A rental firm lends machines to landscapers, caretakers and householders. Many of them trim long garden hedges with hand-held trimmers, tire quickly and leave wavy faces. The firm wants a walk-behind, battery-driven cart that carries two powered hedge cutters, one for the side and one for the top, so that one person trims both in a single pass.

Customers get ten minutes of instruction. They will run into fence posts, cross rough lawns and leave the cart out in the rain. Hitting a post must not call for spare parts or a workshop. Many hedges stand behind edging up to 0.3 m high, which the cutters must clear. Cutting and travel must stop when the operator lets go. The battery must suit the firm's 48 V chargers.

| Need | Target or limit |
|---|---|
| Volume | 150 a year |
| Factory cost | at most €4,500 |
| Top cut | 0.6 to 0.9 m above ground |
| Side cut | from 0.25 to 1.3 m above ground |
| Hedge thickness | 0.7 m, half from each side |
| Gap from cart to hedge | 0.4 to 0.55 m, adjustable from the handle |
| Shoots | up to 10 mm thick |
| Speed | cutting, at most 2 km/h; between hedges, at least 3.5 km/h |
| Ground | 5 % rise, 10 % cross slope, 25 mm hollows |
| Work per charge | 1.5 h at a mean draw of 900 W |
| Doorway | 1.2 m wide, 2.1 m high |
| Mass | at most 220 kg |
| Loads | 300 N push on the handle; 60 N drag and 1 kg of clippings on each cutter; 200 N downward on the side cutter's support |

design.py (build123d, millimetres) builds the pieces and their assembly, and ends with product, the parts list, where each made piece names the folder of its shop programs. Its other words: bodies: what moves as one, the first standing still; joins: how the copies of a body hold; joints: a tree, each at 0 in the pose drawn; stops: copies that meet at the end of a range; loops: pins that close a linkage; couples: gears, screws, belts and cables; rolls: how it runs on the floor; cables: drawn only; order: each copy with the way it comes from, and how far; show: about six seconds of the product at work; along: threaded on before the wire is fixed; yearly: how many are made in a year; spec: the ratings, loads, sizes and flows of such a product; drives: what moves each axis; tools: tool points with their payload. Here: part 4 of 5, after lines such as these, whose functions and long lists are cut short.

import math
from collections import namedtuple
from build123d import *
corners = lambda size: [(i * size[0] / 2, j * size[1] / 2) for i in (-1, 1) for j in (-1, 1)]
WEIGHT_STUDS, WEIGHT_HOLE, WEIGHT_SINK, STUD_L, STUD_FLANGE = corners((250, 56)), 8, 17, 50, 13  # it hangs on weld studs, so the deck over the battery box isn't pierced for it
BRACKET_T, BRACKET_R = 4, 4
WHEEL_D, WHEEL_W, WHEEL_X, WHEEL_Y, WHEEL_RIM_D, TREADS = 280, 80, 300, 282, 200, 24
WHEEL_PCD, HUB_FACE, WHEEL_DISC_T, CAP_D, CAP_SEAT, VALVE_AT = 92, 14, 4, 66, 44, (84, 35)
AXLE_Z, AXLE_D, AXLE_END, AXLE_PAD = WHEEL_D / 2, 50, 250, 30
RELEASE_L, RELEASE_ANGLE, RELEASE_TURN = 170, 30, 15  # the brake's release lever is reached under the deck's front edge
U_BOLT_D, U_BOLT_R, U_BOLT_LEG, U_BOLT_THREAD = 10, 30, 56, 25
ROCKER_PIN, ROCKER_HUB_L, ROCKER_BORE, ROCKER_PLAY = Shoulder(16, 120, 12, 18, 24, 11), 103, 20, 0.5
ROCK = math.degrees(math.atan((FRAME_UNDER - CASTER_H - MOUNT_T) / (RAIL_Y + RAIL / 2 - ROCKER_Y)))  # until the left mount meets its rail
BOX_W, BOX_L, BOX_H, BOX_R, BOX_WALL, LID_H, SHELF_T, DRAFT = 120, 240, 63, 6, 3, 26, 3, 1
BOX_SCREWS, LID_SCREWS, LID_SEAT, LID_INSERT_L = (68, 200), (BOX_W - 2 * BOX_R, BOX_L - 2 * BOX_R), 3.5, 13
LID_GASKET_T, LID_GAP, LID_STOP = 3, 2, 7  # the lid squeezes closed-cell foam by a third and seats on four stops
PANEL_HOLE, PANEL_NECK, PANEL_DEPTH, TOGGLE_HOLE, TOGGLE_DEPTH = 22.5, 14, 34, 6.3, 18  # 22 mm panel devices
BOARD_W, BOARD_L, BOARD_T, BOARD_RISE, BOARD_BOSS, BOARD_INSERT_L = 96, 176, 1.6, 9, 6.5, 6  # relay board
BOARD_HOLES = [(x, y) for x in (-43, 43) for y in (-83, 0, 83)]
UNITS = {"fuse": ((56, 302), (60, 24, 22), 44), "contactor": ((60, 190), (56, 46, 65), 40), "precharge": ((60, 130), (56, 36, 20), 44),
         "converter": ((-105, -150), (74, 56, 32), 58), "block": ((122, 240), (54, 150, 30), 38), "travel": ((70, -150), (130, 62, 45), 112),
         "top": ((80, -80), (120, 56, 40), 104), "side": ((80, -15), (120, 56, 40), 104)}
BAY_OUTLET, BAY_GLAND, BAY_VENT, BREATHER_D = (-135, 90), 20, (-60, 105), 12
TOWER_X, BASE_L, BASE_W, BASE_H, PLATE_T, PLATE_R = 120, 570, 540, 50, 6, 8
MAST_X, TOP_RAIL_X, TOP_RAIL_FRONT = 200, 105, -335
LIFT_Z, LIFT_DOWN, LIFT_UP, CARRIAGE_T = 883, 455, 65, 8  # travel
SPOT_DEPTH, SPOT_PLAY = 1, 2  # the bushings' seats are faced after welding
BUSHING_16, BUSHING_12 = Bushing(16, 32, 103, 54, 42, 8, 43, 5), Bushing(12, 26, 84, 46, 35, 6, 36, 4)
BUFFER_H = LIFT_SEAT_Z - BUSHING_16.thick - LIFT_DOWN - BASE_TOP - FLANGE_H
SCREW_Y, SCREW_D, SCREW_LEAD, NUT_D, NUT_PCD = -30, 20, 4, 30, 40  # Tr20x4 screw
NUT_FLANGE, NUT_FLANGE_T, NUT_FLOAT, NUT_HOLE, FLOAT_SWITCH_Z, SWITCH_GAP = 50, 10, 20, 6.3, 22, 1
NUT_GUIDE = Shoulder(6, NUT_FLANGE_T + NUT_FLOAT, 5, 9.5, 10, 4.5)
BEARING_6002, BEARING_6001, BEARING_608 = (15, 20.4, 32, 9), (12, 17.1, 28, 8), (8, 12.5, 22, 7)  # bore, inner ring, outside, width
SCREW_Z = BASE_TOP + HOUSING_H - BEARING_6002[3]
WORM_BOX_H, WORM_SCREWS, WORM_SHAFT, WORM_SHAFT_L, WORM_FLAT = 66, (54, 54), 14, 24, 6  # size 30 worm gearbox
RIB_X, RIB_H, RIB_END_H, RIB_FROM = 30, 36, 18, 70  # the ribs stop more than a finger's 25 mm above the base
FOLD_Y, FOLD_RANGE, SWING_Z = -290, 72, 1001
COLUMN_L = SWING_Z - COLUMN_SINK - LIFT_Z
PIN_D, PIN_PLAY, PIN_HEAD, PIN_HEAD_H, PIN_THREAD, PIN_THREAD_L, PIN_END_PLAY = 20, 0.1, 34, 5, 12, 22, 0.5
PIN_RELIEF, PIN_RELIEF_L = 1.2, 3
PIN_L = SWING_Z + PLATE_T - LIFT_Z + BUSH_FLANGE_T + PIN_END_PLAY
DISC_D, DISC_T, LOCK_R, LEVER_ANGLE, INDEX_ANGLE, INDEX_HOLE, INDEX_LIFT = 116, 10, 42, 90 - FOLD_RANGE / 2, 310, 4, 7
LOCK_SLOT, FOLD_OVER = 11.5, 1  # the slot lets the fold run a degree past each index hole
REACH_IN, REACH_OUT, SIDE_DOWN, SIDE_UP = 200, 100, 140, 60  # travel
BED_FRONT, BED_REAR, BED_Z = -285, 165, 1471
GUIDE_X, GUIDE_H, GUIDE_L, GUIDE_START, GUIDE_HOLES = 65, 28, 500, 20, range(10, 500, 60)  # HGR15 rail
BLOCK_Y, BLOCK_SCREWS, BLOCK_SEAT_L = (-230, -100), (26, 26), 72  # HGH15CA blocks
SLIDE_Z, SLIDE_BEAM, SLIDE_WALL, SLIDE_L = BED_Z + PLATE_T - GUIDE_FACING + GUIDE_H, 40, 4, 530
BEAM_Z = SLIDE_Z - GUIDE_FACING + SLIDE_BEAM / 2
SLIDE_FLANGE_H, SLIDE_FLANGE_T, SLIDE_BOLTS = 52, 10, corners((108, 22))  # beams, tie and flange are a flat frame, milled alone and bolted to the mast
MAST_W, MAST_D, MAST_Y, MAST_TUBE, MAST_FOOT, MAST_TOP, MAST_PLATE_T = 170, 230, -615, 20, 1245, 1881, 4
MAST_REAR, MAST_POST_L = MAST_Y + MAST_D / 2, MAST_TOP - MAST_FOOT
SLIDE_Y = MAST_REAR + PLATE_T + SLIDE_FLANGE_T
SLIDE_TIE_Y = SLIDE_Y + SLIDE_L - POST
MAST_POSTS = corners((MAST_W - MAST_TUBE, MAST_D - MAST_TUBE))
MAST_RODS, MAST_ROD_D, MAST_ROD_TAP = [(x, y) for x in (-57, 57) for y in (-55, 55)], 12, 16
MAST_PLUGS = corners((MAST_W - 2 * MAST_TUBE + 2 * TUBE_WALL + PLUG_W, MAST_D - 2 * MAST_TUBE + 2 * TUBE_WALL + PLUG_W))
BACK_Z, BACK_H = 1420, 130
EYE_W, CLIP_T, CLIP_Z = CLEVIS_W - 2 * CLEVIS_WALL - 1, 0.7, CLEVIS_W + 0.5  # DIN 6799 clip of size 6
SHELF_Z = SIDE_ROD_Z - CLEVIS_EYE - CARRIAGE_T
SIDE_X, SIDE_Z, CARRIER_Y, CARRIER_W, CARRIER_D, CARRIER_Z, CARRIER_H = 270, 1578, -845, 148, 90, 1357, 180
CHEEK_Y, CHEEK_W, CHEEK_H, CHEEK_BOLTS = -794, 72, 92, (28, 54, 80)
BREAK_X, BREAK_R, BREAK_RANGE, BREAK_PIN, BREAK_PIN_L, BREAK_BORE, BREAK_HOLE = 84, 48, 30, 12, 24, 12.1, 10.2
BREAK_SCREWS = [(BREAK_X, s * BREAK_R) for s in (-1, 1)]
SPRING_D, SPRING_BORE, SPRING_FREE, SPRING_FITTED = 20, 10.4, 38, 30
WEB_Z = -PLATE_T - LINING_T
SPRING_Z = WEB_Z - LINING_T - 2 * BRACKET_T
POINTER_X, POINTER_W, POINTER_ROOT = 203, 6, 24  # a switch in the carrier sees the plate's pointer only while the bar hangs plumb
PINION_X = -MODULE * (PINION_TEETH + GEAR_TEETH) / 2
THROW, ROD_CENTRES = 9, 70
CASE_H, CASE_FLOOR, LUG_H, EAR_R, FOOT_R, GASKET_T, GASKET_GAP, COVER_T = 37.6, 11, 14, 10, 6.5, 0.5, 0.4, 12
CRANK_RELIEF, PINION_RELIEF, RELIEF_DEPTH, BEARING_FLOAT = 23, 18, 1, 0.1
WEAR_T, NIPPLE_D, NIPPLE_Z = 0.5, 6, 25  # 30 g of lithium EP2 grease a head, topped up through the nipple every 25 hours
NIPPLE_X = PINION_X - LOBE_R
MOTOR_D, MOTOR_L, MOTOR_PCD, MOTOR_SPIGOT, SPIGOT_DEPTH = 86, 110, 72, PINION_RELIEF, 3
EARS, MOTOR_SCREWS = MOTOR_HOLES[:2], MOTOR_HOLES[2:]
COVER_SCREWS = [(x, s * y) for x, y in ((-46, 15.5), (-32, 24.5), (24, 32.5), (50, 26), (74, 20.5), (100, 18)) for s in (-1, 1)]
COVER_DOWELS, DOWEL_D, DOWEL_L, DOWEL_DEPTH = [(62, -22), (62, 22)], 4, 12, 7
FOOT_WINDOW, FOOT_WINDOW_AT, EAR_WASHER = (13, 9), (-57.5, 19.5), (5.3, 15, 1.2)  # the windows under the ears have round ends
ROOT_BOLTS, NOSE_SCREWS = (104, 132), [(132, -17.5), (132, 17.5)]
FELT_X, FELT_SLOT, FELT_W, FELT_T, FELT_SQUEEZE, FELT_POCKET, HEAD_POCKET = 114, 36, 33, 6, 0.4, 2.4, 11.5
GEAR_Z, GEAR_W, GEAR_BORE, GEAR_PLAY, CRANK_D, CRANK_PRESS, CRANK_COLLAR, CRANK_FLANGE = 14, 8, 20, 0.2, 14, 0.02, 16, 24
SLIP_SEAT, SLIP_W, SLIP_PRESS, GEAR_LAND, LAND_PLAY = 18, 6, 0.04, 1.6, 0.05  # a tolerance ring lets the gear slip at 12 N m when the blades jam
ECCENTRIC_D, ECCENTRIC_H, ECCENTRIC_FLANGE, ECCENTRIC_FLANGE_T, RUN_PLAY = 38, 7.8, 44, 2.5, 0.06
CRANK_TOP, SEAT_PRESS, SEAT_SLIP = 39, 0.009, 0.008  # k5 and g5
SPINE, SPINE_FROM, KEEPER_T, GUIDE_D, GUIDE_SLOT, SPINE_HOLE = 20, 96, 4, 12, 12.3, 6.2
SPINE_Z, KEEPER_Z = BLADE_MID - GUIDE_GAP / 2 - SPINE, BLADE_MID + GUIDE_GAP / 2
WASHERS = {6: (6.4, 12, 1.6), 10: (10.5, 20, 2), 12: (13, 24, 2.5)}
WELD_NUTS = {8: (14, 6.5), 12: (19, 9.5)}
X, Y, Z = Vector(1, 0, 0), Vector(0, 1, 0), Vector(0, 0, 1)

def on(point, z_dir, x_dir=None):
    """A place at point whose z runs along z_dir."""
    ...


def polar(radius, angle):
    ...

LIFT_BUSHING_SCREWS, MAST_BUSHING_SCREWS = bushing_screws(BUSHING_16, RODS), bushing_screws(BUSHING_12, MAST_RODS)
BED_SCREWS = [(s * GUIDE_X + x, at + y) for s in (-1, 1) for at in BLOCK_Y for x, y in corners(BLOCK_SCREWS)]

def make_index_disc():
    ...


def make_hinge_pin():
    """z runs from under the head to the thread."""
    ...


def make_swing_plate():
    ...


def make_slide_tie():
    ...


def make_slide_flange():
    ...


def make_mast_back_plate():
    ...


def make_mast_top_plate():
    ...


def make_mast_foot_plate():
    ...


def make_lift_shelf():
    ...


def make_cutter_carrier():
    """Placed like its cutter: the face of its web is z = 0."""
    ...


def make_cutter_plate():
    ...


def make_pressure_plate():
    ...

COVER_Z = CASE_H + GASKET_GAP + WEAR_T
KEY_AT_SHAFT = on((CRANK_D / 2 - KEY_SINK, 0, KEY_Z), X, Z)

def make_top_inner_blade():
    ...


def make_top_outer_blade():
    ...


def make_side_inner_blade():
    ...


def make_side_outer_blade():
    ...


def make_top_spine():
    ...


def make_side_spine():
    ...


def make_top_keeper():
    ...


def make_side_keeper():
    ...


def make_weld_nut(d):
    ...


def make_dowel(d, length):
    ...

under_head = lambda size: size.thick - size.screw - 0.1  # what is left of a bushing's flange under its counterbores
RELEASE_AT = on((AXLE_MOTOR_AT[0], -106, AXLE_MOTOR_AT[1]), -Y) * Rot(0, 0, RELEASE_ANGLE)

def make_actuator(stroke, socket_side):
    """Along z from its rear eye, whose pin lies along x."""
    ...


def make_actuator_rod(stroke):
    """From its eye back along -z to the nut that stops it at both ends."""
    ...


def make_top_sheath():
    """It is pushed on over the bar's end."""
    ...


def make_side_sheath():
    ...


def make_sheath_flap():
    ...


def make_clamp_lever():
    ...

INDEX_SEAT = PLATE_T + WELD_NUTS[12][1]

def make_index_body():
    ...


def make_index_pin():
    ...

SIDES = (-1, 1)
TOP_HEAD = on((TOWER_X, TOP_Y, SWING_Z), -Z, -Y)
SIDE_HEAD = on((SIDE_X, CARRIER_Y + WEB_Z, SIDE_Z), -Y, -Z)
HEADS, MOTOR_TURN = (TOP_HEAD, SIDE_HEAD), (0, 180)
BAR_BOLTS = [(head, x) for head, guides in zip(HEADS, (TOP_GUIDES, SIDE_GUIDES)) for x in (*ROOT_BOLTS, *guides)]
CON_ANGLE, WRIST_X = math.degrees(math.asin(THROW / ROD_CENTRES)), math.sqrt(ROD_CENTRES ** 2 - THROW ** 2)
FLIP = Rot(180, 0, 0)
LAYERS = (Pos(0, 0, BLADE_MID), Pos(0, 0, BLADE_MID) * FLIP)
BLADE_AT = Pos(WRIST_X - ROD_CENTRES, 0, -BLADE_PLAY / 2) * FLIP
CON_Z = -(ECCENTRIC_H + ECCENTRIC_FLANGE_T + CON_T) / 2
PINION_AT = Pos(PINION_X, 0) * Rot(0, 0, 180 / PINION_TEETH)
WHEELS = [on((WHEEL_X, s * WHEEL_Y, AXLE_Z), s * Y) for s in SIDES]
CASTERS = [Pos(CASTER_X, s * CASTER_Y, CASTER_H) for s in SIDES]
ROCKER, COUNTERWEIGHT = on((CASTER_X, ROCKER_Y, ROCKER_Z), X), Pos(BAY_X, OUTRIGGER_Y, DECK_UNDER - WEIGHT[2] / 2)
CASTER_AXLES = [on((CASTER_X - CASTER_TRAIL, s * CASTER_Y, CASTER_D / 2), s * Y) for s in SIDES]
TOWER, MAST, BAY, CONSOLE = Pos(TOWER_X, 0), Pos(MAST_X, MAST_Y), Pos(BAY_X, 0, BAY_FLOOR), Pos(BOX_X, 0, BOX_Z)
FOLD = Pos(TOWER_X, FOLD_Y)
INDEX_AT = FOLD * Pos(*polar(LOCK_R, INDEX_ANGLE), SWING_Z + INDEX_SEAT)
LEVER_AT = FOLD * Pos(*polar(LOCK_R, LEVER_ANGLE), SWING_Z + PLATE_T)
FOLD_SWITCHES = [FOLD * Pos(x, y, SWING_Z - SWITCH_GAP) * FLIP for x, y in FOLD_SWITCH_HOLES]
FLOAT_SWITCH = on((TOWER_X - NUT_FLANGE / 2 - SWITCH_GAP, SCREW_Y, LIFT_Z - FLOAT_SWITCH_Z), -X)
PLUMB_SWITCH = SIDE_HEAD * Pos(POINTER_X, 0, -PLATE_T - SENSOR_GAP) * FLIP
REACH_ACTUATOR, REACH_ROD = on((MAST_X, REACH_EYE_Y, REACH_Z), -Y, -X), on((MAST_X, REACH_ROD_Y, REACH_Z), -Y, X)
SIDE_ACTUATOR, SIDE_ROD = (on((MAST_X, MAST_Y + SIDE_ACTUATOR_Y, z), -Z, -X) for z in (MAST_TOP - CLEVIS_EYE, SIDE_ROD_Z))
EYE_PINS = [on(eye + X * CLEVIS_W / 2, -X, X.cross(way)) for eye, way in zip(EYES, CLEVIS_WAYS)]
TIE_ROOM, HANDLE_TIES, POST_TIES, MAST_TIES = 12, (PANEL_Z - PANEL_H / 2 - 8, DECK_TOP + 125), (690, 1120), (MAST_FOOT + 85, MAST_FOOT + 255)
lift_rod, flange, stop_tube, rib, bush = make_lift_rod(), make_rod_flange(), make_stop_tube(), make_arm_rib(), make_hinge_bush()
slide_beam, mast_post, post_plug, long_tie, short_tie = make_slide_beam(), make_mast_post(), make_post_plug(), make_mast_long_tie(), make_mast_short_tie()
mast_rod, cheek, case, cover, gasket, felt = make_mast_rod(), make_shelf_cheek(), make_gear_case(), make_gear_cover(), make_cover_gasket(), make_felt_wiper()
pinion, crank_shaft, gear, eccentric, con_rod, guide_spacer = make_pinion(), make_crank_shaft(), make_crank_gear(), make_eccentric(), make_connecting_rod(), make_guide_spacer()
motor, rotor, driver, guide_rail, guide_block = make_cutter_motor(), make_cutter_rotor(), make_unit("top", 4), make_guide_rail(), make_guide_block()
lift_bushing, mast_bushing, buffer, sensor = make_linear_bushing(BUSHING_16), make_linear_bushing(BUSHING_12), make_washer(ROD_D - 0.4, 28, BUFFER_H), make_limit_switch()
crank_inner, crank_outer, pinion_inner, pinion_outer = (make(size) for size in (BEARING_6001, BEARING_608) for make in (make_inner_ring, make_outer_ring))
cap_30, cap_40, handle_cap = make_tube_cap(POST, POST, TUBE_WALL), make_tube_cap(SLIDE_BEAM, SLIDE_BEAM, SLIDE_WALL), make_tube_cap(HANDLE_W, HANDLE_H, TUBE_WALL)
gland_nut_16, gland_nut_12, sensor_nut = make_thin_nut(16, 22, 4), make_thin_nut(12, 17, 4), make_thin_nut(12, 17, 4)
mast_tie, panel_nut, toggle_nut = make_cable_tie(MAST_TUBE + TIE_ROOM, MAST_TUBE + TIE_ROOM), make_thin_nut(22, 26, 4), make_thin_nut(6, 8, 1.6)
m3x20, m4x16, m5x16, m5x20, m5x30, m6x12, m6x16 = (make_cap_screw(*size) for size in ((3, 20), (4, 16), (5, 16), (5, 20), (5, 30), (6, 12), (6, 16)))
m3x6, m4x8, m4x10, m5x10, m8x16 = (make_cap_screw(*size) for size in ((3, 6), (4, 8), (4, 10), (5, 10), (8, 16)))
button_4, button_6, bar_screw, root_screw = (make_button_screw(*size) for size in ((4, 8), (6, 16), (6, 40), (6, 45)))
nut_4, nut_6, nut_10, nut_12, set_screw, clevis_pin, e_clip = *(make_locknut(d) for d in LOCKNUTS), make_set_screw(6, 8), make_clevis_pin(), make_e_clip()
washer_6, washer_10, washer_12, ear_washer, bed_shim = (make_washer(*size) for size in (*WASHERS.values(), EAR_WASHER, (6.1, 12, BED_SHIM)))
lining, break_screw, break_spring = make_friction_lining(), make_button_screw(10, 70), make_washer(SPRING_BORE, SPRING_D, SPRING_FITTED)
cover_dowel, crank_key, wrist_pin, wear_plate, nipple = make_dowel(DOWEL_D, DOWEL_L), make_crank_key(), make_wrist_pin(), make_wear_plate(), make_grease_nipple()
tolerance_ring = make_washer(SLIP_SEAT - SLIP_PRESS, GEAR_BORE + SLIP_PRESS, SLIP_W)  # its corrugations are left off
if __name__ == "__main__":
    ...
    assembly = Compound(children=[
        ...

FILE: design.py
        FOLD * Pos(0, 0, SWING_Z - DISC_T) * make_index_disc(),  # Index disc-1
        *[FOLD * place * bush for place in (Pos(0, 0, LIFT_Z), Pos(0, 0, LIFT_Z + COLUMN_L) * FLIP)],  # Hinge bush
        TOP_HEAD * make_swing_plate(),  # Swing plate-1
        FOLD * Pos(0, 0, SWING_Z + PLATE_T) * FLIP * make_hinge_pin(),  # Hinge pin-1
        FOLD * Pos(0, 0, SWING_Z + PLATE_T - PIN_L) * FLIP * washer_12,  # Hinge washer-1
        FOLD * Pos(0, 0, SWING_Z + PLATE_T - PIN_L - WASHERS[12][2]) * FLIP * nut_12,  # Hinge nut-1
        LEVER_AT * Rot(0, 0, 150) * make_clamp_lever(),  # Clamp lever-1
        INDEX_AT * FLIP * make_weld_nut(12),  # Plunger nut-1
        INDEX_AT * make_index_body(),  # Index plunger-1
        INDEX_AT * make_index_pin(),  # Index pin-1
        *[place * sensor for place in FOLD_SWITCHES],  # Fold switch
        *[place * Pos(0, 0, DISC_T - SWITCH_GAP) * sensor_nut for place in FOLD_SWITCHES],  # Limit switch nut
        FLOAT_SWITCH * sensor,  # Limit switch-3
        on((TOWER_X - RIB_X - PLATE_T, SCREW_Y, LIFT_Z - FLOAT_SWITCH_Z), -X) * sensor_nut,  # Limit switch nut-7

        *[Pos(MAST_X + s * GUIDE_X, y, SLIDE_Z - GUIDE_H) * guide_block for s in SIDES for y in BLOCK_Y],  # Guide block
        *[Pos(MAST_X + x, y, BED_Z) * FLIP * m4x10 for x, y in BED_SCREWS],  # Block screw
        *[on((MAST_X + s * GUIDE_X, SLIDE_Y + GUIDE_START, SLIDE_Z), -Z, -X) * guide_rail for s in SIDES],  # Guide rail
        *[Pos(MAST_X + s * GUIDE_X, SLIDE_Y + GUIDE_START + y, SLIDE_Z - 9.7) * FLIP * m4x16 for s in SIDES for y in GUIDE_HOLES],  # Rail screw
        *[on((MAST_X + s * GUIDE_X, SLIDE_Y, BEAM_Z), Y, -X) * slide_beam for s in SIDES],  # Slide beam
        on((MAST_X - GUIDE_X + SLIDE_BEAM / 2, SLIDE_TIE_Y, BEAM_Z), X) * make_slide_tie(),  # Slide tie-1
        *[on((MAST_X + s * GUIDE_X, SLIDE_Y + SLIDE_L, BEAM_Z), Y) * cap_40 for s in SIDES],  # Beam cap
        on((MAST_X, SLIDE_Y, BEAM_Z), -Y) * make_slide_flange(),  # Slide flange-1
        *[on((MAST_X + x, MAST_REAR, BEAM_Z + z), -Y) * m8x16 for x, z in SLIDE_BOLTS],  # Slide bolt
        on((MAST_X, MAST_REAR, BACK_Z + BACK_H / 2), Y) * make_mast_back_plate(),  # Mast back plate-1
        *[MAST * Pos(x, y, MAST_FOOT) * mast_post for x, y in MAST_POSTS],  # Mast post
        *[MAST * Pos(x, y, MAST_FOOT) * post_plug for x, y in MAST_PLUGS],  # Post plug
        *[MAST * on((x, y + MAST_TUBE / 2, MAST_TOP - MAST_TUBE / 2), Y) * long_tie for x, y in MAST_POSTS[::2]],  # Mast long tie
        *[MAST * on((x + MAST_TUBE / 2, y, MAST_TOP - MAST_TUBE / 2), X) * short_tie for x, y in MAST_POSTS[:2]],  # Mast short tie
        MAST * Pos(0, 0, MAST_TOP) * make_mast_top_plate(),  # Mast top plate-1
        MAST * Pos(0, 0, MAST_FOOT - MAST_PLATE_T) * make_mast_foot_plate(),  # Mast foot plate-1
        *[MAST * Pos(x, y, MAST_FOOT) * mast_rod for x, y in MAST_RODS],  # Mast rod
        *[MAST * Pos(x, y, MAST_TOP + MAST_PLATE_T) * button_6 for x, y in MAST_RODS],  # Mast screw
        *[MAST * Pos(x, y, MAST_FOOT - MAST_PLATE_T) * FLIP * button_6 for x, y in MAST_RODS + MAST_PLUGS],  # Mast screw
        REACH_ACTUATOR * make_actuator(REACH_IN + REACH_OUT, 1),  # Reach actuator-1
        REACH_ROD * make_actuator_rod(REACH_IN + REACH_OUT),  # Reach actuator rod-1
        SIDE_ACTUATOR * make_actuator(SIDE_DOWN + SIDE_UP, -1),  # Side actuator-1
        SIDE_ROD * make_actuator_rod(SIDE_DOWN + SIDE_UP),  # Side actuator rod-1
        *[place * clevis_pin for place in EYE_PINS],  # Clevis pin
        *[place * Pos(0, 0, CLIP_Z) * e_clip for place in EYE_PINS],  # Clevis clip
        *[MAST * Pos(*MAST_POSTS[0], z) * Pos(-TIE_ROOM / 2, -TIE_ROOM / 2) * mast_tie for z in MAST_TIES],  # Mast tie
        MAST * Pos(0, 0, SHELF_Z) * make_lift_shelf(),  # Lift shelf-1
        *[on((SIDE_X + s * (CARRIER_W / 2 - BRACKET_T), CHEEK_Y, SHELF_Z + CARRIAGE_T), -s * X, -s * Y) * cheek for s in SIDES],  # Shelf cheek
        *[MAST * Pos(x, y, SHELF_Z + SPOT_DEPTH) * mast_bushing for x, y in MAST_RODS],  # Mast bushing
        *[MAST * Pos(x, y, SHELF_Z + SPOT_DEPTH - under_head(BUSHING_12)) * FLIP * m4x8 for x, y in MAST_BUSHING_SCREWS],  # Mast bushing screw
        SIDE_HEAD * Pos(0, 0, WEB_Z) * make_cutter_carrier(),  # Cutter carrier-1
        *[on((SIDE_X + s * CARRIER_W / 2, CHEEK_Y, SHELF_Z + CARRIAGE_T + z), s * X) * m6x12 for s in SIDES for z in CHEEK_BOLTS],  # Carrier bolt
        SIDE_HEAD * make_cutter_plate(),  # Cutter plate-1
        SIDE_HEAD * Pos(BREAK_X, 0, -BREAK_PIN_L) * make_dowel(BREAK_PIN, BREAK_PIN_L),  # Breakaway pin-1
        *[SIDE_HEAD * Pos(BREAK_X, 0, z) * lining for z in (WEB_Z, SPRING_Z + BRACKET_T)],  # Friction lining
        SIDE_HEAD * Pos(BREAK_X, 0, SPRING_Z) * make_pressure_plate(),  # Pressure plate-1
        *[SIDE_HEAD * Pos(x, y) * break_screw for x, y in BREAK_SCREWS],  # Breakaway screw
        *[SIDE_HEAD * Pos(x, y, SPRING_Z) * FLIP * break_spring for x, y in BREAK_SCREWS],  # Breakaway spring
        *[SIDE_HEAD * Pos(x, y, SPRING_Z - SPRING_FITTED) * FLIP * washer_10 for x, y in BREAK_SCREWS],  # Breakaway washer
        *[SIDE_HEAD * Pos(x, y, SPRING_Z - SPRING_FITTED - WASHERS[10][2]) * FLIP * nut_10 for x, y in BREAK_SCREWS],  # Breakaway nut
        PLUMB_SWITCH * sensor,  # Plumb switch-1
        SIDE_HEAD * Pos(POINTER_X, 0, WEB_Z - BRACKET_T) * FLIP * sensor_nut,  # Limit switch nut-8

        *[head * case for head in HEADS],  # Gear case
        *[head * Pos(0, 0, COVER_Z) * cover for head in HEADS],  # Gear cover
        *[head * Pos(0, 0, CASE_H + (GASKET_GAP - GASKET_T) / 2) * gasket for head in HEADS],  # Cover gasket
        *[head * Pos(0, 0, COVER_Z - WEAR_T) * wear_plate for head in HEADS],  # Wear plate
        *[head * on((FELT_X - FELT_T / 2, 0, 0), X) * felt for head in HEADS],  # Felt wiper
        *[head * on((NIPPLE_X, 0, NIPPLE_Z), -X) * nipple for head in HEADS],  # Grease nipple
        *[head * Pos(x, y, CASE_H - DOWEL_DEPTH) * cover_dowel for head in HEADS for x, y in COVER_DOWELS],  # Cover dowel
        *[head * Pos(x, y, COVER_Z + COVER_T) * m3x20 for head in HEADS for x, y in COVER_SCREWS],  # Cover screw
        *[head * Pos(0, 0, z) * crank_outer for head in HEADS for z in (CASE_FLOOR - BEARING_6001[3], CRANK_TOP + BEARING_FLOAT)],  # Crank bearing outer
        *[head * Pos(0, 0, z) * crank_inner for head in HEADS for z in (CASE_FLOOR - BEARING_6001[3], CRANK_TOP + BEARING_FLOAT)],  # Crank bearing inner
        *[head * Pos(PINION_X, 0, z) * pinion_outer for head in HEADS for z in (CASE_FLOOR - BEARING_608[3], CRANK_TOP + BEARING_FLOAT)],  # Pinion bearing outer
        *[head * Pos(PINION_X, 0, z) * pinion_inner for head in HEADS for z in (CASE_FLOOR - BEARING_608[3], CRANK_TOP + BEARING_FLOAT)],  # Pinion bearing inner
        *[head * PINION_AT * pinion for head in HEADS],  # Pinion
        *[head * crank_shaft for head in HEADS],  # Crank shaft
        *[head * Pos(0, 0, GEAR_Z) * gear for head in HEADS],  # Crank gear
        *[head * layer * Pos(0, THROW, -ECCENTRIC_H) * eccentric for head in HEADS for layer in LAYERS],  # Eccentric
        *[head * KEY_AT_SHAFT * crank_key for head in HEADS],  # Crank key
        *[head * Pos(0, 0, GEAR_Z + GEAR_LAND) * tolerance_ring for head in HEADS],  # Tolerance ring
        *[head * layer * Pos(0, THROW, CON_Z) * Rot(0, 0, -CON_ANGLE) * con_rod for head in HEADS for layer in LAYERS],  # Connecting rod
        *[head * layer * Pos(WRIST_X, 0, CON_Z) * wrist_pin for head in HEADS for layer in LAYERS],  # Wrist pin
        TOP_HEAD * LAYERS[0] * BLADE_AT * make_top_inner_blade(),  # Top inner blade-1
        TOP_HEAD * LAYERS[1] * BLADE_AT * make_top_outer_blade(),  # Top outer blade-1
        SIDE_HEAD * LAYERS[0] * BLADE_AT * make_side_inner_blade(),  # Side inner blade-1
        SIDE_HEAD * LAYERS[1] * BLADE_AT * make_side_outer_blade(),  # Side outer blade-1
        TOP_HEAD * Pos(0, 0, SPINE_Z + SPINE / 2) * make_top_spine(),  # Top spine-1
        SIDE_HEAD * Pos(0, 0, SPINE_Z + SPINE / 2) * make_side_spine(),  # Side spine-1
        TOP_HEAD * Pos(0, 0, KEEPER_Z) * make_top_keeper(),  # Top keeper-1
        SIDE_HEAD * Pos(0, 0, KEEPER_Z) * make_side_keeper(),  # Side keeper-1
        *[head * Pos(x, 0, SPINE_Z + SPINE) * guide_spacer for head, x in BAR_BOLTS],  # Guide spacer
        *[head * Pos(x, 0, KEEPER_Z + KEEPER_T) * root_screw for head, x in BAR_BOLTS if x in ROOT_BOLTS],  # Root screw

        *[head * Pos(x, 0, KEEPER_Z + KEEPER_T) * bar_screw for head, x in BAR_BOLTS if x not in ROOT_BOLTS],  # Guide screw
        *[head * Pos(x, 0, 0 if x in ROOT_BOLTS else SPINE_Z) * FLIP * nut_6 for head, x in BAR_BOLTS],  # Guide nut
        *[head * Pos(PINION_X, 0, -PLATE_T) * Rot(0, 0, a) * motor for head, a in zip(HEADS, MOTOR_TURN)],  # Cutter motor
        *[head * PINION_AT * Pos(0, 0, -PLATE_T) * rotor for head in HEADS],  # Cutter rotor
        *[head * Pos(x, y) * m5x16 for head in HEADS for x, y in MOTOR_SCREWS],  # Motor screw
        *[head * Pos(x, y, LUG_H) * ear_washer for head in HEADS for x, y in EARS],  # Ear washer
        *[head * Pos(x, y, LUG_H + EAR_WASHER[2]) * m5x30 for head in HEADS for x, y in EARS],  # Ear screw
        *[head * Pos(x, y, LUG_H) * m5x20 for head in HEADS for x, y in NOSE_SCREWS],  # Nose screw
        TOP_HEAD * make_top_sheath(),  # Top sheath-1
        SIDE_HEAD * make_side_sheath(),  # Side sheath-1
        SIDE_HEAD * make_sheath_flap(),  # Sheath flap-1
    ])


# ---------------------------------------------------------------- Product
def each(name, last, first=1):
    return [f"{name}-{k}" for k in range(first, last + 1)]


def of_head(name, h, count=1):
    """The copies of a cutter piece in the top head (0) or the side head (1)."""
    return each(name, (h + 1) * count, h * count + 1)


def bar_copies(name, h, which):
    bolts = [(HEADS.index(head), x) for head, x in BAR_BOLTS if which(x)]
    return [f"{name}-{k + 1}" for k, (head, _) in enumerate(bolts) if head == h]


def made(names, material, finish):
    return {name: {"folder": name.lower().replace(" ", "_"), "material": material, "finish": finish} for name in names.split(", ")}


def standard(locked="", **specs):
    return {name.replace("_", " "): {"bought": spec + locked} for name, spec in specs.items()}


def bought(what, grams, finish, material="steel", **more):
    return {"bought": what, "grams": grams, "finish": finish, "material": material, **more}


PITCH = {3: 0.5, 4: 0.7, 5: 0.8, 6: 1, 10: 1.5, 12: 1.75}
tapped = lambda points, d, z0, z1: [{"male": False, "d": d, "pitch": PITCH[d], "from": [x, y, z0], "to": [x, y, z1]} for x, y in points]
thread = lambda male, d, pitch, z0, z1: [{"male": male, "d": d, "pitch": pitch, "from": [0, 0, z0], "to": [0, 0, z1]}]
unit_threads = lambda kind: tapped([(s * UNITS[kind][2] / 2, 0) for s in SIDES], 4, 0, 9)
weld_nut = lambda d, pitch, grams: bought(f"square weld nut M{d}x{pitch}, DIN 928, unplated", grams, BLACK, S235, threads=thread(False, d, pitch, 0, WELD_NUTS[d][1]))
shoulder_screw = lambda size, grams, more="": bought(f"shoulder screw {size.d} x {size.length}, M{size.thread}, ISO 7379{more}", grams, "zinc steel",
                                                     threads=thread(True, size.thread, PITCH[size.thread], -size.length, -size.length - size.thread_l))
PANEL_THREAD = thread(True, 22, 1, 0, -PANEL_NECK)
S235, YELLOW, BLACK = "mild steel S235", "#f7d500 paint", "black paint"
TRANSAXLE = "transaxle gear motor 48 V 800 W, output 64 N m at 100 rpm through a 30:1 differential gearbox, with 24 V differential lock, Hall encoder and 2 N m spring brake with hand release"
CASTER, CASTER_WHEEL = "swivel plate caster 200 x 50, 300 kg", "caster wheel 200 x 50 with roller bearing and axle bush"
SCREW_SET = "lead screw Tr20x4 with bronze flange nut, ends machined"
LIFT_MOTOR = "worm gear motor 24 V 100 W 3000 rpm, gearbox 20:1"
ACTUATOR = "linear actuator 24 V 40 W 750 N 15 mm/s, stroke {} mm, self-locking, with limit switches"
CUTTER_MOTOR = "brushless motor 48 V 500 W 6000 rpm 0.8 N m, hollow shaft, with Hall encoder"
PLUNGER, GUIDE = "index plunger M12x1.5 with 6 mm cone-ended pin and spring", "profile rail HGR15 with HGH15CA blocks"
NO_SWITCH = "inductive switch M12x1, flush, two-wire NO, 12 to 58 V, 4 mm"
WRAP = "padded blade wrap 1150 mm with a folding flap and two straps"
ENCLOSURE = "{} of a stock IP65 enclosure 240 x 120 x 90 with brass inserts, drilled by its supplier"

pieces = {
    **made("Deck sheet, Deck rim, Deck rail, Rail sleeve, Cross member, Box bearer, Box outrigger, Handle stringer, Rocker lug, Axle hanger, Handle post, Handlebar, Handle panel, Box shelf", S235, YELLOW),
    **made("Tower base, Base spacer, Post foot, Short post, Sensor post, Tall post, Upper post, Long beam, Short beam, Top rail, Brace, Head plate, Slide bed, Bed tab, Slide stop, Clevis, Stop tube", S235, BLACK),
    **made("Lift carriage, Arm rib, Hinge column, Index disc, Slide beam, Slide tie, Slide flange, Mast back plate, Mast post, Post plug, Rocker hub, Rocker beam, Caster mount", S235, BLACK),
    **made("Swing plate, Hinge pin", "structural steel S355", BLACK), **made("Cutter carrier", S235, "blackened steel"), **made("Friction lining", "phenolic laminate", "#3a2414 plastic"),
    **made("Mast long tie, Mast short tie, Mast top plate, Mast foot plate, Lift shelf, Shelf cheek, Cutter plate, Pressure plate, Counterweight", S235, BLACK),
    **made("U bolt", S235, "zinc steel"), **made("Top spine, Side spine, Top keeper, Side keeper", "aluminium 6061-T6", "dark grey anodised aluminium"),
    **made("Battery box, Box end, Door frame, Battery door, Battery strap", "steel DC01", "#e09a10 paint"), **made("Relay board", "FR4", "green plastic"),
    **made("Box gasket, Door gasket, Battery pad", "foam", "black rubber"), **made("Cover gasket", "rubber NBR", "black rubber"), **made("Felt wiper", "felt", "grey felt"),
    **made("Rod flange, Bearing housing", "free-cutting steel 11SMnPb30", "blackened steel"),
    **made("Lift rod, Mast rod", "hardened shaft steel", "chrome"), **made("Hinge bush", "phosphor bronze", "bronze"),
    **made("Gear case, Gear cover", "aluminium 6061-T6", "aluminium"), **made("Wear plate", "stainless spring steel 301", "steel"),
    **made("Pinion, Crank shaft, Crank gear, Eccentric, Wrist pin", "case-hardening steel 16MnCr5", "steel"), **made("Connecting rod, Guide spacer", "steel C45", "steel"),
    **made("Top inner blade, Top outer blade, Side inner blade, Side outer blade", "spring steel", "nickel"),
    **standard(Axle_nut="ISO7040 M10", Caster_axle="ISO4017 M12x85", Caster_axle_nut="ISO7040 M12", Caster_washer="ISO7089 M10", Rocker_washer="ISO7089 M12", Rocker_nut="ISO7040 M12",
               Weight_washer="ISO7089 M6", Weight_nut="ISO7040 M6", Breakaway_pin="ISO2338 12x24", Breakaway_screw="ISO7380 M10x70", Breakaway_washer="ISO7089 M10", Breakaway_nut="ISO7040 M10",
               Battery_stop="STANDOFF M6x16", Sealing_washer="NYLON M4", Floor_washer="NYLON M4", Box_screw="ISO4762 M4x16", Box_nut="ISO10511 M4",
               Board_screw="ISO4762 M3x6", Lid_screw="ISO4762 M4x16", Tower_washer="ISO7089 M10", Screw_bearing_outer="BEARING 6002", Screw_bearing_inner="BEARING 6002",
               Hinge_washer="ISO7089 M12", Hinge_nut="ISO7040 M12", Clevis_clip="DIN6799 6", Cover_dowel="ISO2338 4x12",
               Crank_bearing_outer="BEARING 6001", Crank_bearing_inner="BEARING 6001", Pinion_bearing_outer="BEARING 608", Pinion_bearing_inner="BEARING 608",
               Root_screw="ISO7380 M6x45", Guide_screw="ISO7380 M6x40", Guide_nut="ISO7040 M6"),
    **standard(", thread lock", Wheel_bolt="ISO4017 M10x16", Battery_box_screw="ISO4762 M6x16", Unit_screw="ISO7380 M4x8", Tower_bolt="ISO4017 M10x70", Foot_bolt="ISO4017 M8x20", Stop_bolt="ISO4017 M8x20",
               Flange_screw="ISO4762 M6x12", Set_screw="ISO4026 M6x8", Housing_screw="ISO4762 M6x16", Caster_bolt="ISO4017 M10x16", Slide_bolt="ISO4762 M8x16", Lift_motor_screw="ISO4762 M6x16",
               Lift_bushing_screw="ISO4762 M5x10", Mast_bushing_screw="ISO4762 M4x8", Block_screw="ISO4762 M4x10", Rail_screw="ISO4762 M4x16", Mast_screw="ISO7380 M6x16",
               Carrier_bolt="ISO4762 M6x12", Bed_screw="ISO4762 M6x16", Cover_screw="ISO4762 M3x20", Motor_screw="ISO4762 M5x16", Ear_screw="ISO4762 M5x30", Nose_screw="ISO4762 M5x20"),
    "Foot nut": weld_nut(8, 1.25, 8), "Plunger nut": weld_nut(12, 1.5, 19),
    "Weight stud": bought(f"short-cycle weld stud M6x{STUD_L} with large flange for thin sheet, unplated", 10, YELLOW, S235, threads=thread(True, 6, 1, -3, -STUD_L)),
    "Rocker pin": shoulder_screw(ROCKER_PIN, 235), "Lead nut screw": shoulder_screw(NUT_GUIDE, 10, ", thread lock"),
    "Rocker bush": bought("flanged sintered bronze bush 16 x 20 x 20, oil-filled", 18, "bronze", "sintered bronze"), "Rocker cap": bought("ribbed tube insert 40 x 30", 7, "black plastic", "LDPE"),
    "Bed shim": bought("shim washer 6 x 12, DIN 988, 0.2 to 2 thick as found", 0.7, "steel", "stainless steel 304"), "Ear washer": bought("large washer M5, ISO 7093", 1.5, "blackened steel"),
    "Breakaway spring": bought(f"die spring {SPRING_D} x {SPRING_FREE}, ISO 10243, 177 N/mm, free length {SPRING_FREE}, fitted length {SPRING_FITTED}", 40, "yellow paint", "spring steel"),
    "Breather": bought("membrane breather plug M12x1.5 with O-ring, IP67", 3, "black plastic", "PA6", threads=thread(True, BREATHER_D, 1.5, 0, -8)),
    "Breather nut": bought("gland lock nut M12x1.5", 1, "black plastic", "PA6", threads=thread(False, BREATHER_D, 1.5, 0, 4)),
    "Charge socket": bought("charge socket 22 mm, 60 V 15 A, with inhibit pin, seal and screw cap, IP67", 30, "black plastic", "PA6", threads=PANEL_THREAD),
    "Socket nut": bought("panel nut M22x1", 2, "black plastic", "PA6", threads=thread(False, 22, 1, 0, 4)),
    "Battery gauge": bought("charge indicator 22 mm with ten bars, 48 V, IP65", 20, "black plastic", "PC", threads=PANEL_THREAD),
    "Rivet nut": bought("blind rivet nut M6 with 4 mm spacer head, knurled, grip 0.5 to 3", 6, "zinc steel", threads=thread(False, 6, 1, 3.5, 11)),
    "Door screw": bought("wing screw M6x16, DIN 316", 11, "zinc steel", threads=thread(True, 6, 1, 0, -16)),
    "Control box": bought(ENCLOSURE.format("base"), 260, "white plastic", "ASA",
                          threads=tapped(corners(LID_SCREWS), 4, BOX_H + LID_GAP, BOX_H - LID_INSERT_L) + tapped(BOARD_HOLES, 3, BOARD_RISE, BOARD_RISE - BOARD_INSERT_L)),
    "Control lid": bought(ENCLOSURE.format("lid"), 170, "white plastic", "ASA"), "Lid gasket": bought("gasket of a stock IP65 enclosure 240 x 120 x 90", 2, "black rubber", "foam"),
    "Clevis pin": bought("headed clevis pin 8 x 34 with groove for an E-clip", 17, "zinc steel"),
    "Stop sleeve": bought("rubber sleeve 8 x 15 x 14", 2, "black rubber", "rubber EPDM"),
    "Grease nipple": bought("grease nipple M6x1, DIN 71412 A", 3, "zinc steel", threads=thread(True, NIPPLE_D, 1, 0, -5.5)),
    "Tolerance ring": bought("tolerance ring BN 20 x 6, slipping at 12 N m", 1, "steel", "stainless spring steel 301"),
    "Coupling": bought("slip coupling 14 x 14, 40 x 45, set to 0.6 N m, with clamp hubs for flatted shafts", 300, "blackened steel"),
    "Transaxle": bought(TRANSAXLE, 12600, "black paint", "aluminium"), "Brake release": bought(TRANSAXLE, 110, BLACK),
    "Half shaft": bought(TRANSAXLE, 1600, "blackened steel", threads=tapped([polar(WHEEL_PCD / 2, a) for a in (45, 135, 225, 315)], 10, HUB_FACE, HUB_FACE - 12)),
    "Wheel rim": bought("wheel 280 x 80 with treaded tyre, four bolts", 1900, BLACK), "Tyre": bought("wheel 280 x 80 with treaded tyre, four bolts", 2200, "black rubber", "rubber NR"),
    "Hub cap": bought("push-in hub cap for a 44 mm bore", 30, "#e81c1c plastic", "HDPE"),
    "Caster plate": bought(CASTER, 800, "zinc steel"), "Caster fork": bought(CASTER, 880, "#1650a0 paint"),
    "Caster core": bought(CASTER_WHEEL, 700, "#7a2a16 paint"), "Caster tyre": bought(CASTER_WHEEL, 1100, "black rubber", "rubber NR"),
    "Battery": bought("lithium battery 48 V 36 Ah with BMS protection and thermistor, carrying handle, and SB50 socket for load and charger", 10800, "#2858a8 plastic", "ABS"),
    "Battery plug": bought("two-pole plug SB50, 48 V 60 A", 45, "grey plastic", "PC"),
    "Precharge module": bought("precharge module 48 V 22 ohm with coil output and welded-contact lockout", 60, "black plastic", "PA6", threads=unit_threads("precharge")),
    "Main fuse": bought("fuse 60 A 58 V in holder", 60, "black plastic", "PA6", threads=unit_threads("fuse")),
    "Contactor": bought("main contactor 48 V 100 A with coil suppressor", 380, "black plastic", "PA6", threads=unit_threads("contactor")),
    "Converter": bought("DC converter 48 V to 24 V 15 A", 300, "aluminium", "aluminium", threads=unit_threads("converter")),
    "Fuse block": bought("fuse block 6 ways 100 A with negative bus and signal terminals", 280, "black plastic", "PA6", threads=unit_threads("block")),
    "Travel controller": bought("brushless travel controller 48 V 35 A with brake output, set deceleration, start from closed throttle only, and enable, forward, reverse, fast and inhibit inputs",
                                520, "aluminium", "aluminium", threads=unit_threads("travel")),
    "Cutter driver": bought("brushless motor driver 48 V 25 A with 24 V enable input, braking and jam reverse", 380, "aluminium", "aluminium", threads=unit_threads("top")),
    "Joystick": bought("four-way joystick switch 22 mm, spring return", 90, "#7a2018 plastic", "PA6", threads=PANEL_THREAD),
    "Key switch": bought("key switch 22 mm 48 V 3 A", 50, "black plastic", "PA6", threads=PANEL_THREAD),
    "Emergency stop button": bought("latching emergency stop button 22 mm, two NC contacts", 55, "red plastic", "PA6", threads=PANEL_THREAD),
    "Panel nut": bought("panel nut M22x1", 2, "black plastic", "PA6", threads=thread(False, 22, 1, 0, 4)),
    "Toggle switch": bought("sealed toggle switch, two-pole changeover, 28 V 3 A, M6 bush", 6, "nickel", "brass C360", threads=thread(True, 6, 0.75, 5, -BOX_WALL)),
    "Toggle nut": bought("panel nut M6x0.75", 0.4, "nickel", "brass C360", threads=thread(False, 6, 0.75, 0, 1.6)),
    "Throttle": bought("Hall thumb throttle with return spring and changeover switch for reverse, clamp for 22 mm bar", 80, "black plastic", "PA6"),
    "Hold to run lever": bought("hold-to-run lever with one NC and one NO switch, clamp for 22 mm bar", 110, "black plastic", "PA6"),
    "Grip": bought("handlebar grip 22 x 110", 45, "black rubber", "rubber EPDM"),
    "Harness gland": bought("cable gland M16x1.5", 8, "black plastic", "PA6", threads=thread(True, 16, 1.5, 0, -8)),
    "Harness gland nut": bought("gland lock nut M16x1.5", 2, "black plastic", "PA6", threads=thread(False, 16, 1.5, 0, 4)),
    "Grip gland": bought("cable gland M12x1.5", 5, "black plastic", "PA6", threads=thread(True, 12, 1.5, 0, -8)),
    "Grip gland nut": bought("gland lock nut M12x1.5", 1, "black plastic", "PA6", threads=thread(False, 12, 1.5, 0, 4)),
    "Deck grommet": bought("split grommet 44 x 2 for three cables of 10", 14, "black rubber", "rubber EPDM"), "Base grommet": bought("split grommet 44 x 6 for three cables of 10", 18, "black rubber", "rubber EPDM"),
    "Axle gland": bought("cable gland M20x1.5", 12, "black plastic", "PA6", threads=thread(True, BAY_GLAND, 1.5, 0, -8)),
    "Axle gland nut": bought("gland lock nut M20x1.5", 3, "black plastic", "PA6", threads=thread(False, BAY_GLAND, 1.5, 0, 5)),
    "Handle cap": bought("ribbed tube insert 40 x 30", 7, "#f7d500 plastic", "LDPE"), "Tube cap": bought("ribbed tube insert 30 x 30", 5, "black plastic", "LDPE"),
    "Beam cap": bought("ribbed tube insert 40 x 40", 9, "black plastic", "LDPE"),
    "Handle tie": bought("cable tie 4.8 x 250", 2, "black plastic", "PA6"), "Post tie": bought("cable tie 4.8 x 200", 2, "black plastic", "PA6"),
    "Mast tie": bought("cable tie 4.8 x 160", 1, "black plastic", "PA6"),
    "Buffer": bought(f"rubber rod buffer 16 x 28 x {BUFFER_H}", 16, "black rubber", "rubber CR"),
    "Lead screw": bought(SCREW_SET, 1750, "blackened steel"), "Lead nut": bought(SCREW_SET, 230, "bronze", "phosphor bronze"),
    "Lift motor": bought(LIFT_MOTOR, 2400, BLACK, "aluminium", threads=tapped(corners(WORM_SCREWS), 6, 0, -12)), "Lift motor output": bought(LIFT_MOTOR, 160, "steel"),
    "Limit switch": bought("inductive limit switch M12x1, two-wire NC, 24 V, 4 mm", 30, "nickel", "brass C360", threads=thread(True, 12, 1, 0, 50)),
    **{name: bought(NO_SWITCH, 30, "nickel", "brass C360", threads=thread(True, 12, 1, 0, 50)) for name in ("Fold switch", "Plumb switch")},
    "Limit switch nut": bought("sensor nut M12x1", 4, "nickel", "brass C360", threads=thread(False, 12, 1, 0, 4)),
    "Lift bushing": bought("triple-length flanged linear ball bushing TRK16UU", 380, "blackened steel"),
    "Mast bushing": bought("triple-length flanged linear ball bushing TRK12UU", 225, "blackened steel"),
    "Guide rail": bought(GUIDE, 725, "steel"), "Guide block": bought(GUIDE, 180, "blackened steel", threads=tapped(corners(BLOCK_SCREWS), 4, 0, 6)),
    "Clamp lever": bought("adjustable clamp lever M10x16", 120, "chrome", threads=thread(True, 10, 1.5, 0, -PLATE_T - DISC_T)),
    "Index plunger": bought(PLUNGER, 18, "blackened steel", threads=thread(True, 12, 1.5, 0, 0.5 - INDEX_SEAT)), "Index pin": bought(PLUNGER, 16, "blackened steel"),
    "Reach actuator": bought(ACTUATOR.format(REACH_IN + REACH_OUT), 1150, "aluminium", "aluminium"), "Reach actuator rod": bought(ACTUATOR.format(REACH_IN + REACH_OUT), 330, "chrome"),
    "Side actuator": bought(ACTUATOR.format(SIDE_DOWN + SIDE_UP), 1000, "#14162c paint", "aluminium"), "Side actuator rod": bought(ACTUATOR.format(SIDE_DOWN + SIDE_UP), 240, "chrome"),
    "Cutter motor": bought(CUTTER_MOTOR, 1500, "#4cc8e8 paint", "aluminium", threads=tapped([polar(MOTOR_PCD / 2, a) for a in range(30, 360, 60)], 5, 0, -13)),
    "Crank key": bought("parallel key 5 x 5 x 14, DIN 6885 A", 2.5, "steel", "steel C45"),
    "Cutter rotor": bought(CUTTER_MOTOR, 600, "steel"),
    "Top sheath": bought("padded blade sleeve 800 mm with one strap", 140, "#f1ebe6 plastic", "foam"),
    "Side sheath": bought(WRAP, 105, "#f1ebe6 plastic", "foam"), "Sheath flap": bought(WRAP, 85, "#f1ebe6 plastic", "foam"),
}
for finish, names in (("zinc steel", ("Cover screw", "Root screw")), ("blackened steel", ("Tower bolt", "Tower washer", "Foot bolt"))):
    for name in names:
        pieces[name]["finish"] = finish
pieces["Hinge pin"]["threads"] = thread(True, PIN_THREAD, 1.75, PIN_L + PIN_RELIEF_L, PIN_L + PIN_THREAD_L)
pieces["U bolt"]["threads"] = [{"male": True, "d": U_BOLT_D, "pitch": 1.5, "from": [s * U_BOLT_R, 0, U_BOLT_LEG], "to": [s * U_BOLT_R, 0, U_BOLT_LEG - U_BOLT_THREAD]} for s in SIDES]

CUTTERS, HANDS = ("top", "side"), ("right", "left")
FOLD_ENDS, LEVER_TURN, BREAK_ENDS = [-FOLD_OVER, FOLD_RANGE + FOLD_OVER], 60, [s * (BREAK_RANGE + FOLD_OVER) for s in SIDES]
FOLD_FREE = {"clamp lever": LEVER_TURN, "index pin": INDEX_LIFT}
SHEATH_WAYS, SHEATH_TRAVEL = ([0, -1, 0], [1, 0, 0]), (800, 400)
is_root, anywhere = (lambda x: x in ROOT_BOLTS), (lambda x: True)
point = lambda place, *local: [round(v, 3) for v in (place * Pos(*(local or (0, 0, 0)))).position]
way = lambda place, direction: [round(v, 6) for v in (place * Pos(direction)).position - place.position]


def cutter_case(h):
    """All of a cutter that doesn't move with its blades."""
    name = CUTTERS[h].title()
    counts = {"Gear case": 1, "Gear cover": 1, "Cover gasket": 1, "Wear plate": 1, "Felt wiper": 1, "Grease nipple": 1, "Cover dowel": 2, "Cover screw": len(COVER_SCREWS), "Crank bearing outer": 2, "Pinion bearing outer": 2,
              "Cutter motor": 1, "Motor screw": 2, "Ear washer": 2, "Ear screw": 2, "Nose screw": 2, "Root screw": 2}
    return [f"{name} spine-1", f"{name} keeper-1", *(copy for piece, count in counts.items() for copy in of_head(piece, h, count)),
            *bar_copies("Guide spacer", h, anywhere), *bar_copies("Guide nut", h, anywhere), *bar_copies("Guide screw", h, lambda x: not is_root(x))]


MAST_WELDMENT = [*each("Mast post", 4), *each("Post plug", 4), *each("Mast long tie", 2), *each("Mast short tie", 2), "Mast top plate-1", "Mast back plate-1", "Clevis-2", "Clevis-3"]
SLIDE_FRAME = [*each("Slide beam", 2), "Slide tie-1", "Slide flange-1"]
CROSS_MEMBERS = ["Cross member-1", *each("Box bearer", 2)]
bodies = {
    "trolley": ["Deck sheet-1"],
    "brake release": ["Brake release-1"],
    "rocker": ["Rocker hub-1", "Rocker beam-1", "Rocker cap-1", *each("Rocker bush", 2), *each("Caster mount", 2), *each("Caster plate", 2), *each("Caster washer", 8), *each("Caster bolt", 8)],
    "lift carriage": ["Lift carriage-1", *each("Arm rib", 2), *each("Lift bushing", 4), *each("Lift bushing screw", 16), *each("Lead nut screw", 4),
                      "Hinge column-1", "Index disc-1", *each("Hinge bush", 2), *each("Fold switch", 2), "Limit switch-3", *each("Limit switch nut", 7, 5)],
    "lead nut": ["Lead nut-1"],
    "clamp lever": ["Clamp lever-1"],
    "lead screw": ["Lead screw-1", "Screw bearing inner-1", "Coupling-1", "Lift motor output-1"],
    "top cutter": ["Swing plate-1", "Hinge pin-1", "Hinge washer-1", "Hinge nut-1", "Plunger nut-1", "Index plunger-1", *cutter_case(0)],
    "index pin": ["Index pin-1"],
    "mast": [*MAST_WELDMENT, *SLIDE_FRAME, *each("Slide bolt", 4), *each("Beam cap", 2), *each("Guide rail", 2), *each("Rail screw", 2 * len(GUIDE_HOLES)), "Mast foot plate-1",
             *each("Mast rod", 4), *each("Mast screw", 12), "Reach actuator rod-1", "Side actuator-1", *each("Clevis pin", 3, 2), *each("Clevis clip", 3, 2), *each("Mast tie", 2)],
    "side carriage": ["Lift shelf-1", *each("Shelf cheek", 2), "Clevis-4", "Clevis pin-4", "Clevis clip-4", "Side actuator rod-1", *each("Mast bushing", 4), *each("Mast bushing screw", 16),
                      "Cutter carrier-1", *each("Carrier bolt", 6), "Plumb switch-1", "Limit switch nut-8"],
    "side cutter": ["Cutter plate-1", "Breakaway pin-1", *each("Friction lining", 2), "Pressure plate-1",
                    *(copy for name in ("screw", "spring", "washer", "nut") for copy in each(f"Breakaway {name}", 2)), *cutter_case(1)],
}
joints = [
    # The ground sets the rocker: it takes up 30 mm of hollow or bump under any one wheel.
    {"name": "rocker", "type": "hinge", "on": "trolley", "moves": "rocker", "at": point(ROCKER), "axis": [1, 0, 0], "range": [-ROCK, ROCK], "holds_by": "load"},
    {"name": "brake release", "type": "hinge", "on": "trolley", "moves": "brake release", "at": point(Pos(WHEEL_X, 0, AXLE_Z) * RELEASE_AT), "axis": [0, 1, 0],
     "range": [0, RELEASE_TURN], "holds_by": ["Transaxle-1", "Brake release-1"]},
    {"name": "top lift", "type": "slide", "on": "trolley", "moves": "lift carriage", "at": [TOWER_X, SCREW_Y, LIFT_Z], "axis": [0, 0, 1], "range": [-LIFT_DOWN, LIFT_UP]},
    {"name": "lead screw", "type": "hinge", "on": "trolley", "moves": "lead screw", "at": [TOWER_X, SCREW_Y, SCREW_Z], "axis": [0, 0, 1]},
    {"name": "nut float", "type": "slide", "on": "lift carriage", "moves": "lead nut", "at": [TOWER_X, SCREW_Y, LIFT_Z], "axis": [0, 0, -1], "range": [0, NUT_FLOAT],
     "holds_by": ["Lead nut-1", "Lead screw-1"]},
    # For transport and for tall hedges the bar folds back beside the cart: 150 mm outside the grip at any height, and inside the side cutter's plane.
    {"name": "fold", "type": "hinge", "on": "lift carriage", "moves": "top cutter", "at": [TOWER_X, FOLD_Y, SWING_Z], "axis": [0, 0, -1], "range": FOLD_ENDS,
     "after": FOLD_FREE, "holds_by": ["Clamp lever-1", "Swing plate-1"]},
    # One swing of the handle frees the plate. It has no stop: the handle ratchets on until the screw comes out
    {"name": "clamp lever", "type": "screw", "on": "lift carriage", "moves": "clamp lever", "at": point(LEVER_AT), "axis": [0, 0, 1], "pitch": 1.5, "range": [0, LEVER_TURN]},
    {"name": "index pin", "type": "slide", "on": "top cutter", "moves": "index pin", "at": point(INDEX_AT), "axis": [0, 0, 1], "range": [0, INDEX_LIFT]},
    {"name": "reach", "type": "slide", "on": "trolley", "moves": "mast", "at": [MAST_X, BLOCK_Y[0], SLIDE_Z], "axis": [0, -1, 0], "range": [-REACH_IN, REACH_OUT]},
    {"name": "side lift", "type": "slide", "on": "mast", "moves": "side carriage", "at": [MAST_X, MAST_Y, SHELF_Z], "axis": [0, 0, 1], "range": [-SIDE_DOWN, SIDE_UP]},
    # The whole swing is free only with the top bar folded. With that bar out, the side bar swings 6 to 18 degrees backward, by the lifts' heights, and then lays
    # its smooth spine on the tips of the top teeth. It is too wide to enter between them, and the top bar gives way on its clamp as it does at a post.
    {"name": "breakaway", "type": "hinge", "on": "side carriage", "moves": "side cutter", "at": point(SIDE_HEAD, BREAK_X, 0, WEB_Z - BRACKET_T / 2), "axis": [0, 1, 0], "range": BREAK_ENDS,
     "after": FOLD_FREE | {"fold": FOLD_RANGE}, "holds_by": ["Friction lining-1", "Cutter carrier-1"]},
]
stops = [{"joint": "top lift", "at": -LIFT_DOWN, "between": ["Lift bushing-2", "Buffer-1"]}, {"joint": "top lift", "at": LIFT_UP, "between": ["Lift bushing-2", "Buffer-3"]},
         *({"joint": "fold", "at": at, "between": ["Swing plate-1", "Clamp lever-1"]} for at in FOLD_ENDS),
         {"joint": "rocker", "at": -ROCK, "between": ["Caster mount-1", "Rocker lug-1"]}, {"joint": "rocker", "at": ROCK, "between": ["Caster mount-2", "Deck rail-2"]},
         {"joint": "nut float", "at": 0, "between": ["Lead nut-1", "Lift carriage-1"]}, {"joint": "nut float", "at": NUT_FLOAT, "between": ["Lead nut-1", "Lead nut screw-1"]},
         *({"joint": "breakaway", "at": at, "between": ["Breakaway screw-1", "Cutter carrier-1"]} for at in BREAK_ENDS),
         *({"joint": "brake release", "at": at, "between": ["Brake release-1", "Transaxle-1"]} for at in (0, RELEASE_TURN)),
         *({"joint": "index pin", "at": at, "between": ["Index pin-1", "Index plunger-1"]} for at in (0, INDEX_LIFT)),
         *({"joint": "reach", "at": at, "between": ["Reach actuator rod-1", "Reach actuator-1"]} for at in (-REACH_IN, REACH_OUT)),
         *({"joint": "side lift", "at": at, "between": ["Side actuator rod-1", "Side actuator-1"]} for at in (-SIDE_DOWN, SIDE_UP))]
couples = [{"follows": "lead screw", "drive": "top lift", "ratio": -360 / SCREW_LEAD, "between": ["Lead screw-1", "Lead nut-1"], "unit": True}]
drives = [{"joint": "top lift", "by": ["Lift motor-1", "Lift motor output-1"], "rated": 300, "peak": 330, "speed": 10, "brake": True},
          {"joint": "reach", "by": ["Reach actuator-1", "Reach actuator rod-1"], "rated": 750, "peak": 1000, "speed": 15, "brake": True},
          {"joint": "side lift", "by": ["Side actuator-1", "Side actuator rod-1"], "rated": 750, "peak": 1000, "speed": 15, "brake": True}]
loops = []

weld = lambda *pairs: [[a, b, "weld"] for first, others in pairs for a in ([first] if isinstance(first, str) else first) for b in others]
join = lambda how, firsts, seconds: [[a, b, how] for a, b in zip(firsts, seconds)]
joins = [
    # MIG fillet and stitch welds. Where the deck roofs the battery box, its seams are closed with seam sealer before coating.
    *weld(("Deck sheet-1", ["Deck rim-1", *each("Deck rail", 2), *CROSS_MEMBERS]),
          (each("Rocker lug", 2), ["Deck rail-1", "Handle stringer-1"]),
          ("Rocker beam-1", ["Rocker hub-1", *each("Caster mount", 2)]), ("Rocker hub-1", ["Caster mount-1"]),
          (each("Deck rail", 2), ["Deck rim-1", *CROSS_MEMBERS]), ("Deck rim-1", ["Cross member-1"]),
          (each("Box outrigger", 2), ["Deck sheet-1", "Deck rim-1", "Deck rail-2"]),
          ("Battery box-1", ["Box end-1", "Door frame-1", *each("Battery strap", 2)]),  # both ends are welded tight all round
          (each("Handle stringer", 2), ["Deck sheet-1", *CROSS_MEMBERS[:2]]),
          (each("Handle post", 2), ["Deck rim-1", "Cross member-1", "Handlebar-1", "Handle panel-1"]), ("Handlebar-1", ["Box shelf-1"]),
          ("Tower base-1", each("Base spacer", 6)), ("Long beam-1", ["Short post-1", "Tall post-1", "Upper post-1"]), ("Long beam-2", ["Sensor post-1", "Tall post-2", "Upper post-2"]),
          ("Short beam-1", ["Short post-1", "Sensor post-1", "Head plate-1"]), ("Short beam-2", [*each("Tall post", 2), "Head plate-1"]),
          ("Top rail-1", [*each("Upper post", 2), "Brace-1", *each("Bed tab", 3)]), ("Top rail-2", [*each("Tall post", 2), "Brace-2", *each("Bed tab", 6, 4)]),  # the tabs are tacked on a gauge plate
          ("Brace-1", ["Upper post-1"]), ("Brace-2", ["Tall post-1"]), ("Slide bed-1", ["Clevis-1"]),
          ("Lift carriage-1", [*each("Arm rib", 2), "Hinge column-1"]), ("Hinge column-1", ["Index disc-1"]), ("Swing plate-1", ["Hinge pin-1"]),
          ("Mast long tie-1", each("Mast post", 2)), ("Mast long tie-2", each("Mast post", 4, 3)),
          ("Mast short tie-1", ["Mast post-1", "Mast post-3"]), ("Mast short tie-2", ["Mast post-2", "Mast post-4"]),
          ("Mast top plate-1", [*each("Mast long tie", 2), *each("Mast short tie", 2), "Clevis-3"]),
          ("Mast back plate-1", ["Mast post-2", "Mast post-4", "Clevis-2"]), (["Slide tie-1", "Slide flange-1"], each("Slide beam", 2)),
          ("Lift shelf-1", [*each("Shelf cheek", 2), "Clevis-4"])),  # the cheeks are tacked while bolted into their carrier
    *weld(("Tower base-1", each("Foot nut", 8)), ("Swing plate-1", ["Plunger nut-1"]), ("Deck sheet-1", each("Weight stud", 4))),  # projection and stud welds
    *join("weld", each("Deck rail", 2) * 3, each("Rail sleeve", 6)),
    *join("weld", each("Deck rail", 2), each("Axle hanger", 2)),
    *join("press", [*each("Rocker bush", 2), "Rocker cap-1", "Breakaway pin-1"], ["Rocker hub-1"] * 2 + ["Rocker beam-1", "Cutter plate-1"]),
    *join("weld", each("Post foot", 4), ["Short post-1", "Sensor post-1", *each("Tall post", 2)]), *join("weld", each("Mast post", 4), each("Post plug", 4)),
    *join("press", each("Handle cap", 2), each("Handle post", 2)), *join("press", each("Beam cap", 2), each("Slide beam", 2)),
    *join("press", each("Tube cap", 6), ["Short post-1", "Sensor post-1", "Top rail-1", "Top rail-1", "Top rail-2", "Top rail-2"]),
    *join("press", each("Hub cap", 2), each("Half shaft", 2)), *join("press", each("Grip", 2), ["Handlebar-1"] * 2),
    *join("clamp", ["Throttle-1", *each("Hold to run lever", 2)], ["Handlebar-1"] * 3),
    *join("snap", ["Deck grommet-1", "Base grommet-1"], ["Deck sheet-1", "Tower base-1"]),
    *join("tie", each("Handle tie", 3), ["Handle post-1"] * 3), *join("tie", each("Mast tie", 2), ["Mast post-1"] * 2),
    *join("tie", each("Post tie", 3), ["Short post-1", "Short post-1", "Top rail-1"]),
    *join("press", each("Buffer", 4), ["Lift rod-2", "Lift rod-4"] * 2), *join("press", each("Hinge bush", 2), ["Hinge column-1"] * 2),
    ["Screw bearing outer-1", "Bearing housing-1", "press"], ["Screw bearing inner-1", "Lead screw-1", "press"],
    *join("clamp", ["Coupling-1"] * 2, ["Lead screw-1", "Lift motor output-1"]),
    *join("crimp", each("Rivet nut", 12), ["Box bearer-1"] * 3 + ["Box bearer-2"] * 3 + each("Box outrigger", 2) + ["Door frame-1"] * 4),  # upset with a riveting tool
    *join("press", each("Battery stop", 2), ["Battery box-1"] * 2),  # clinched into the sheet
    ["Battery plug-1", "Battery-1", "press"],  # held by its contact springs
    *join("press", each("Stop sleeve", 2), each("Battery stop", 2)),
    *join("glue", each("Friction lining", 2), ["Cutter plate-1", "Pressure plate-1"]),  # epoxy
    *join("snap", each("Clevis clip", 4), each("Clevis pin", 4)),
    *join("glue", [*each("Battery pad", 2), "Box gasket-1", "Door gasket-1", "Lid gasket-1"],
          ["Battery door-1"] * 2 + ["Battery box-1", "Door frame-1", "Control box-1"]),  # self-adhesive closed-cell EPDM
]

for k, (hand, s) in enumerate(zip(HANDS, SIDES)):
    one = lambda *names: [f"{name}-{k + 1}" for name in names]
    bodies |= {f"{hand} wheel": [*one("Half shaft", "Wheel rim", "Tyre", "Hub cap"), *of_head("Wheel bolt", k, 4)],
               f"{hand} caster fork": one("Caster fork", "Caster axle", "Caster axle nut"), f"{hand} caster wheel": one("Caster core", "Caster tyre")}
    joints += [{"name": f"{hand} wheel", "type": "hinge", "on": "trolley", "moves": f"{hand} wheel", "at": point(WHEELS[k]), "axis": [0, 1, 0]},
               {"name": f"{hand} caster swivel", "type": "hinge", "on": "rocker", "moves": f"{hand} caster fork", "at": point(CASTERS[k]), "axis": [0, 0, 1]},
               {"name": f"{hand} caster wheel", "type": "hinge", "on": f"{hand} caster fork", "moves": f"{hand} caster wheel", "at": point(CASTER_AXLES[k]), "axis": [0, 1, 0]}]
    drives += [{"joint": f"{hand} wheel", "by": ["Transaxle-1", *one("Half shaft")], "rated": 30, "peak": 55, "speed": 455, "brake": True}]
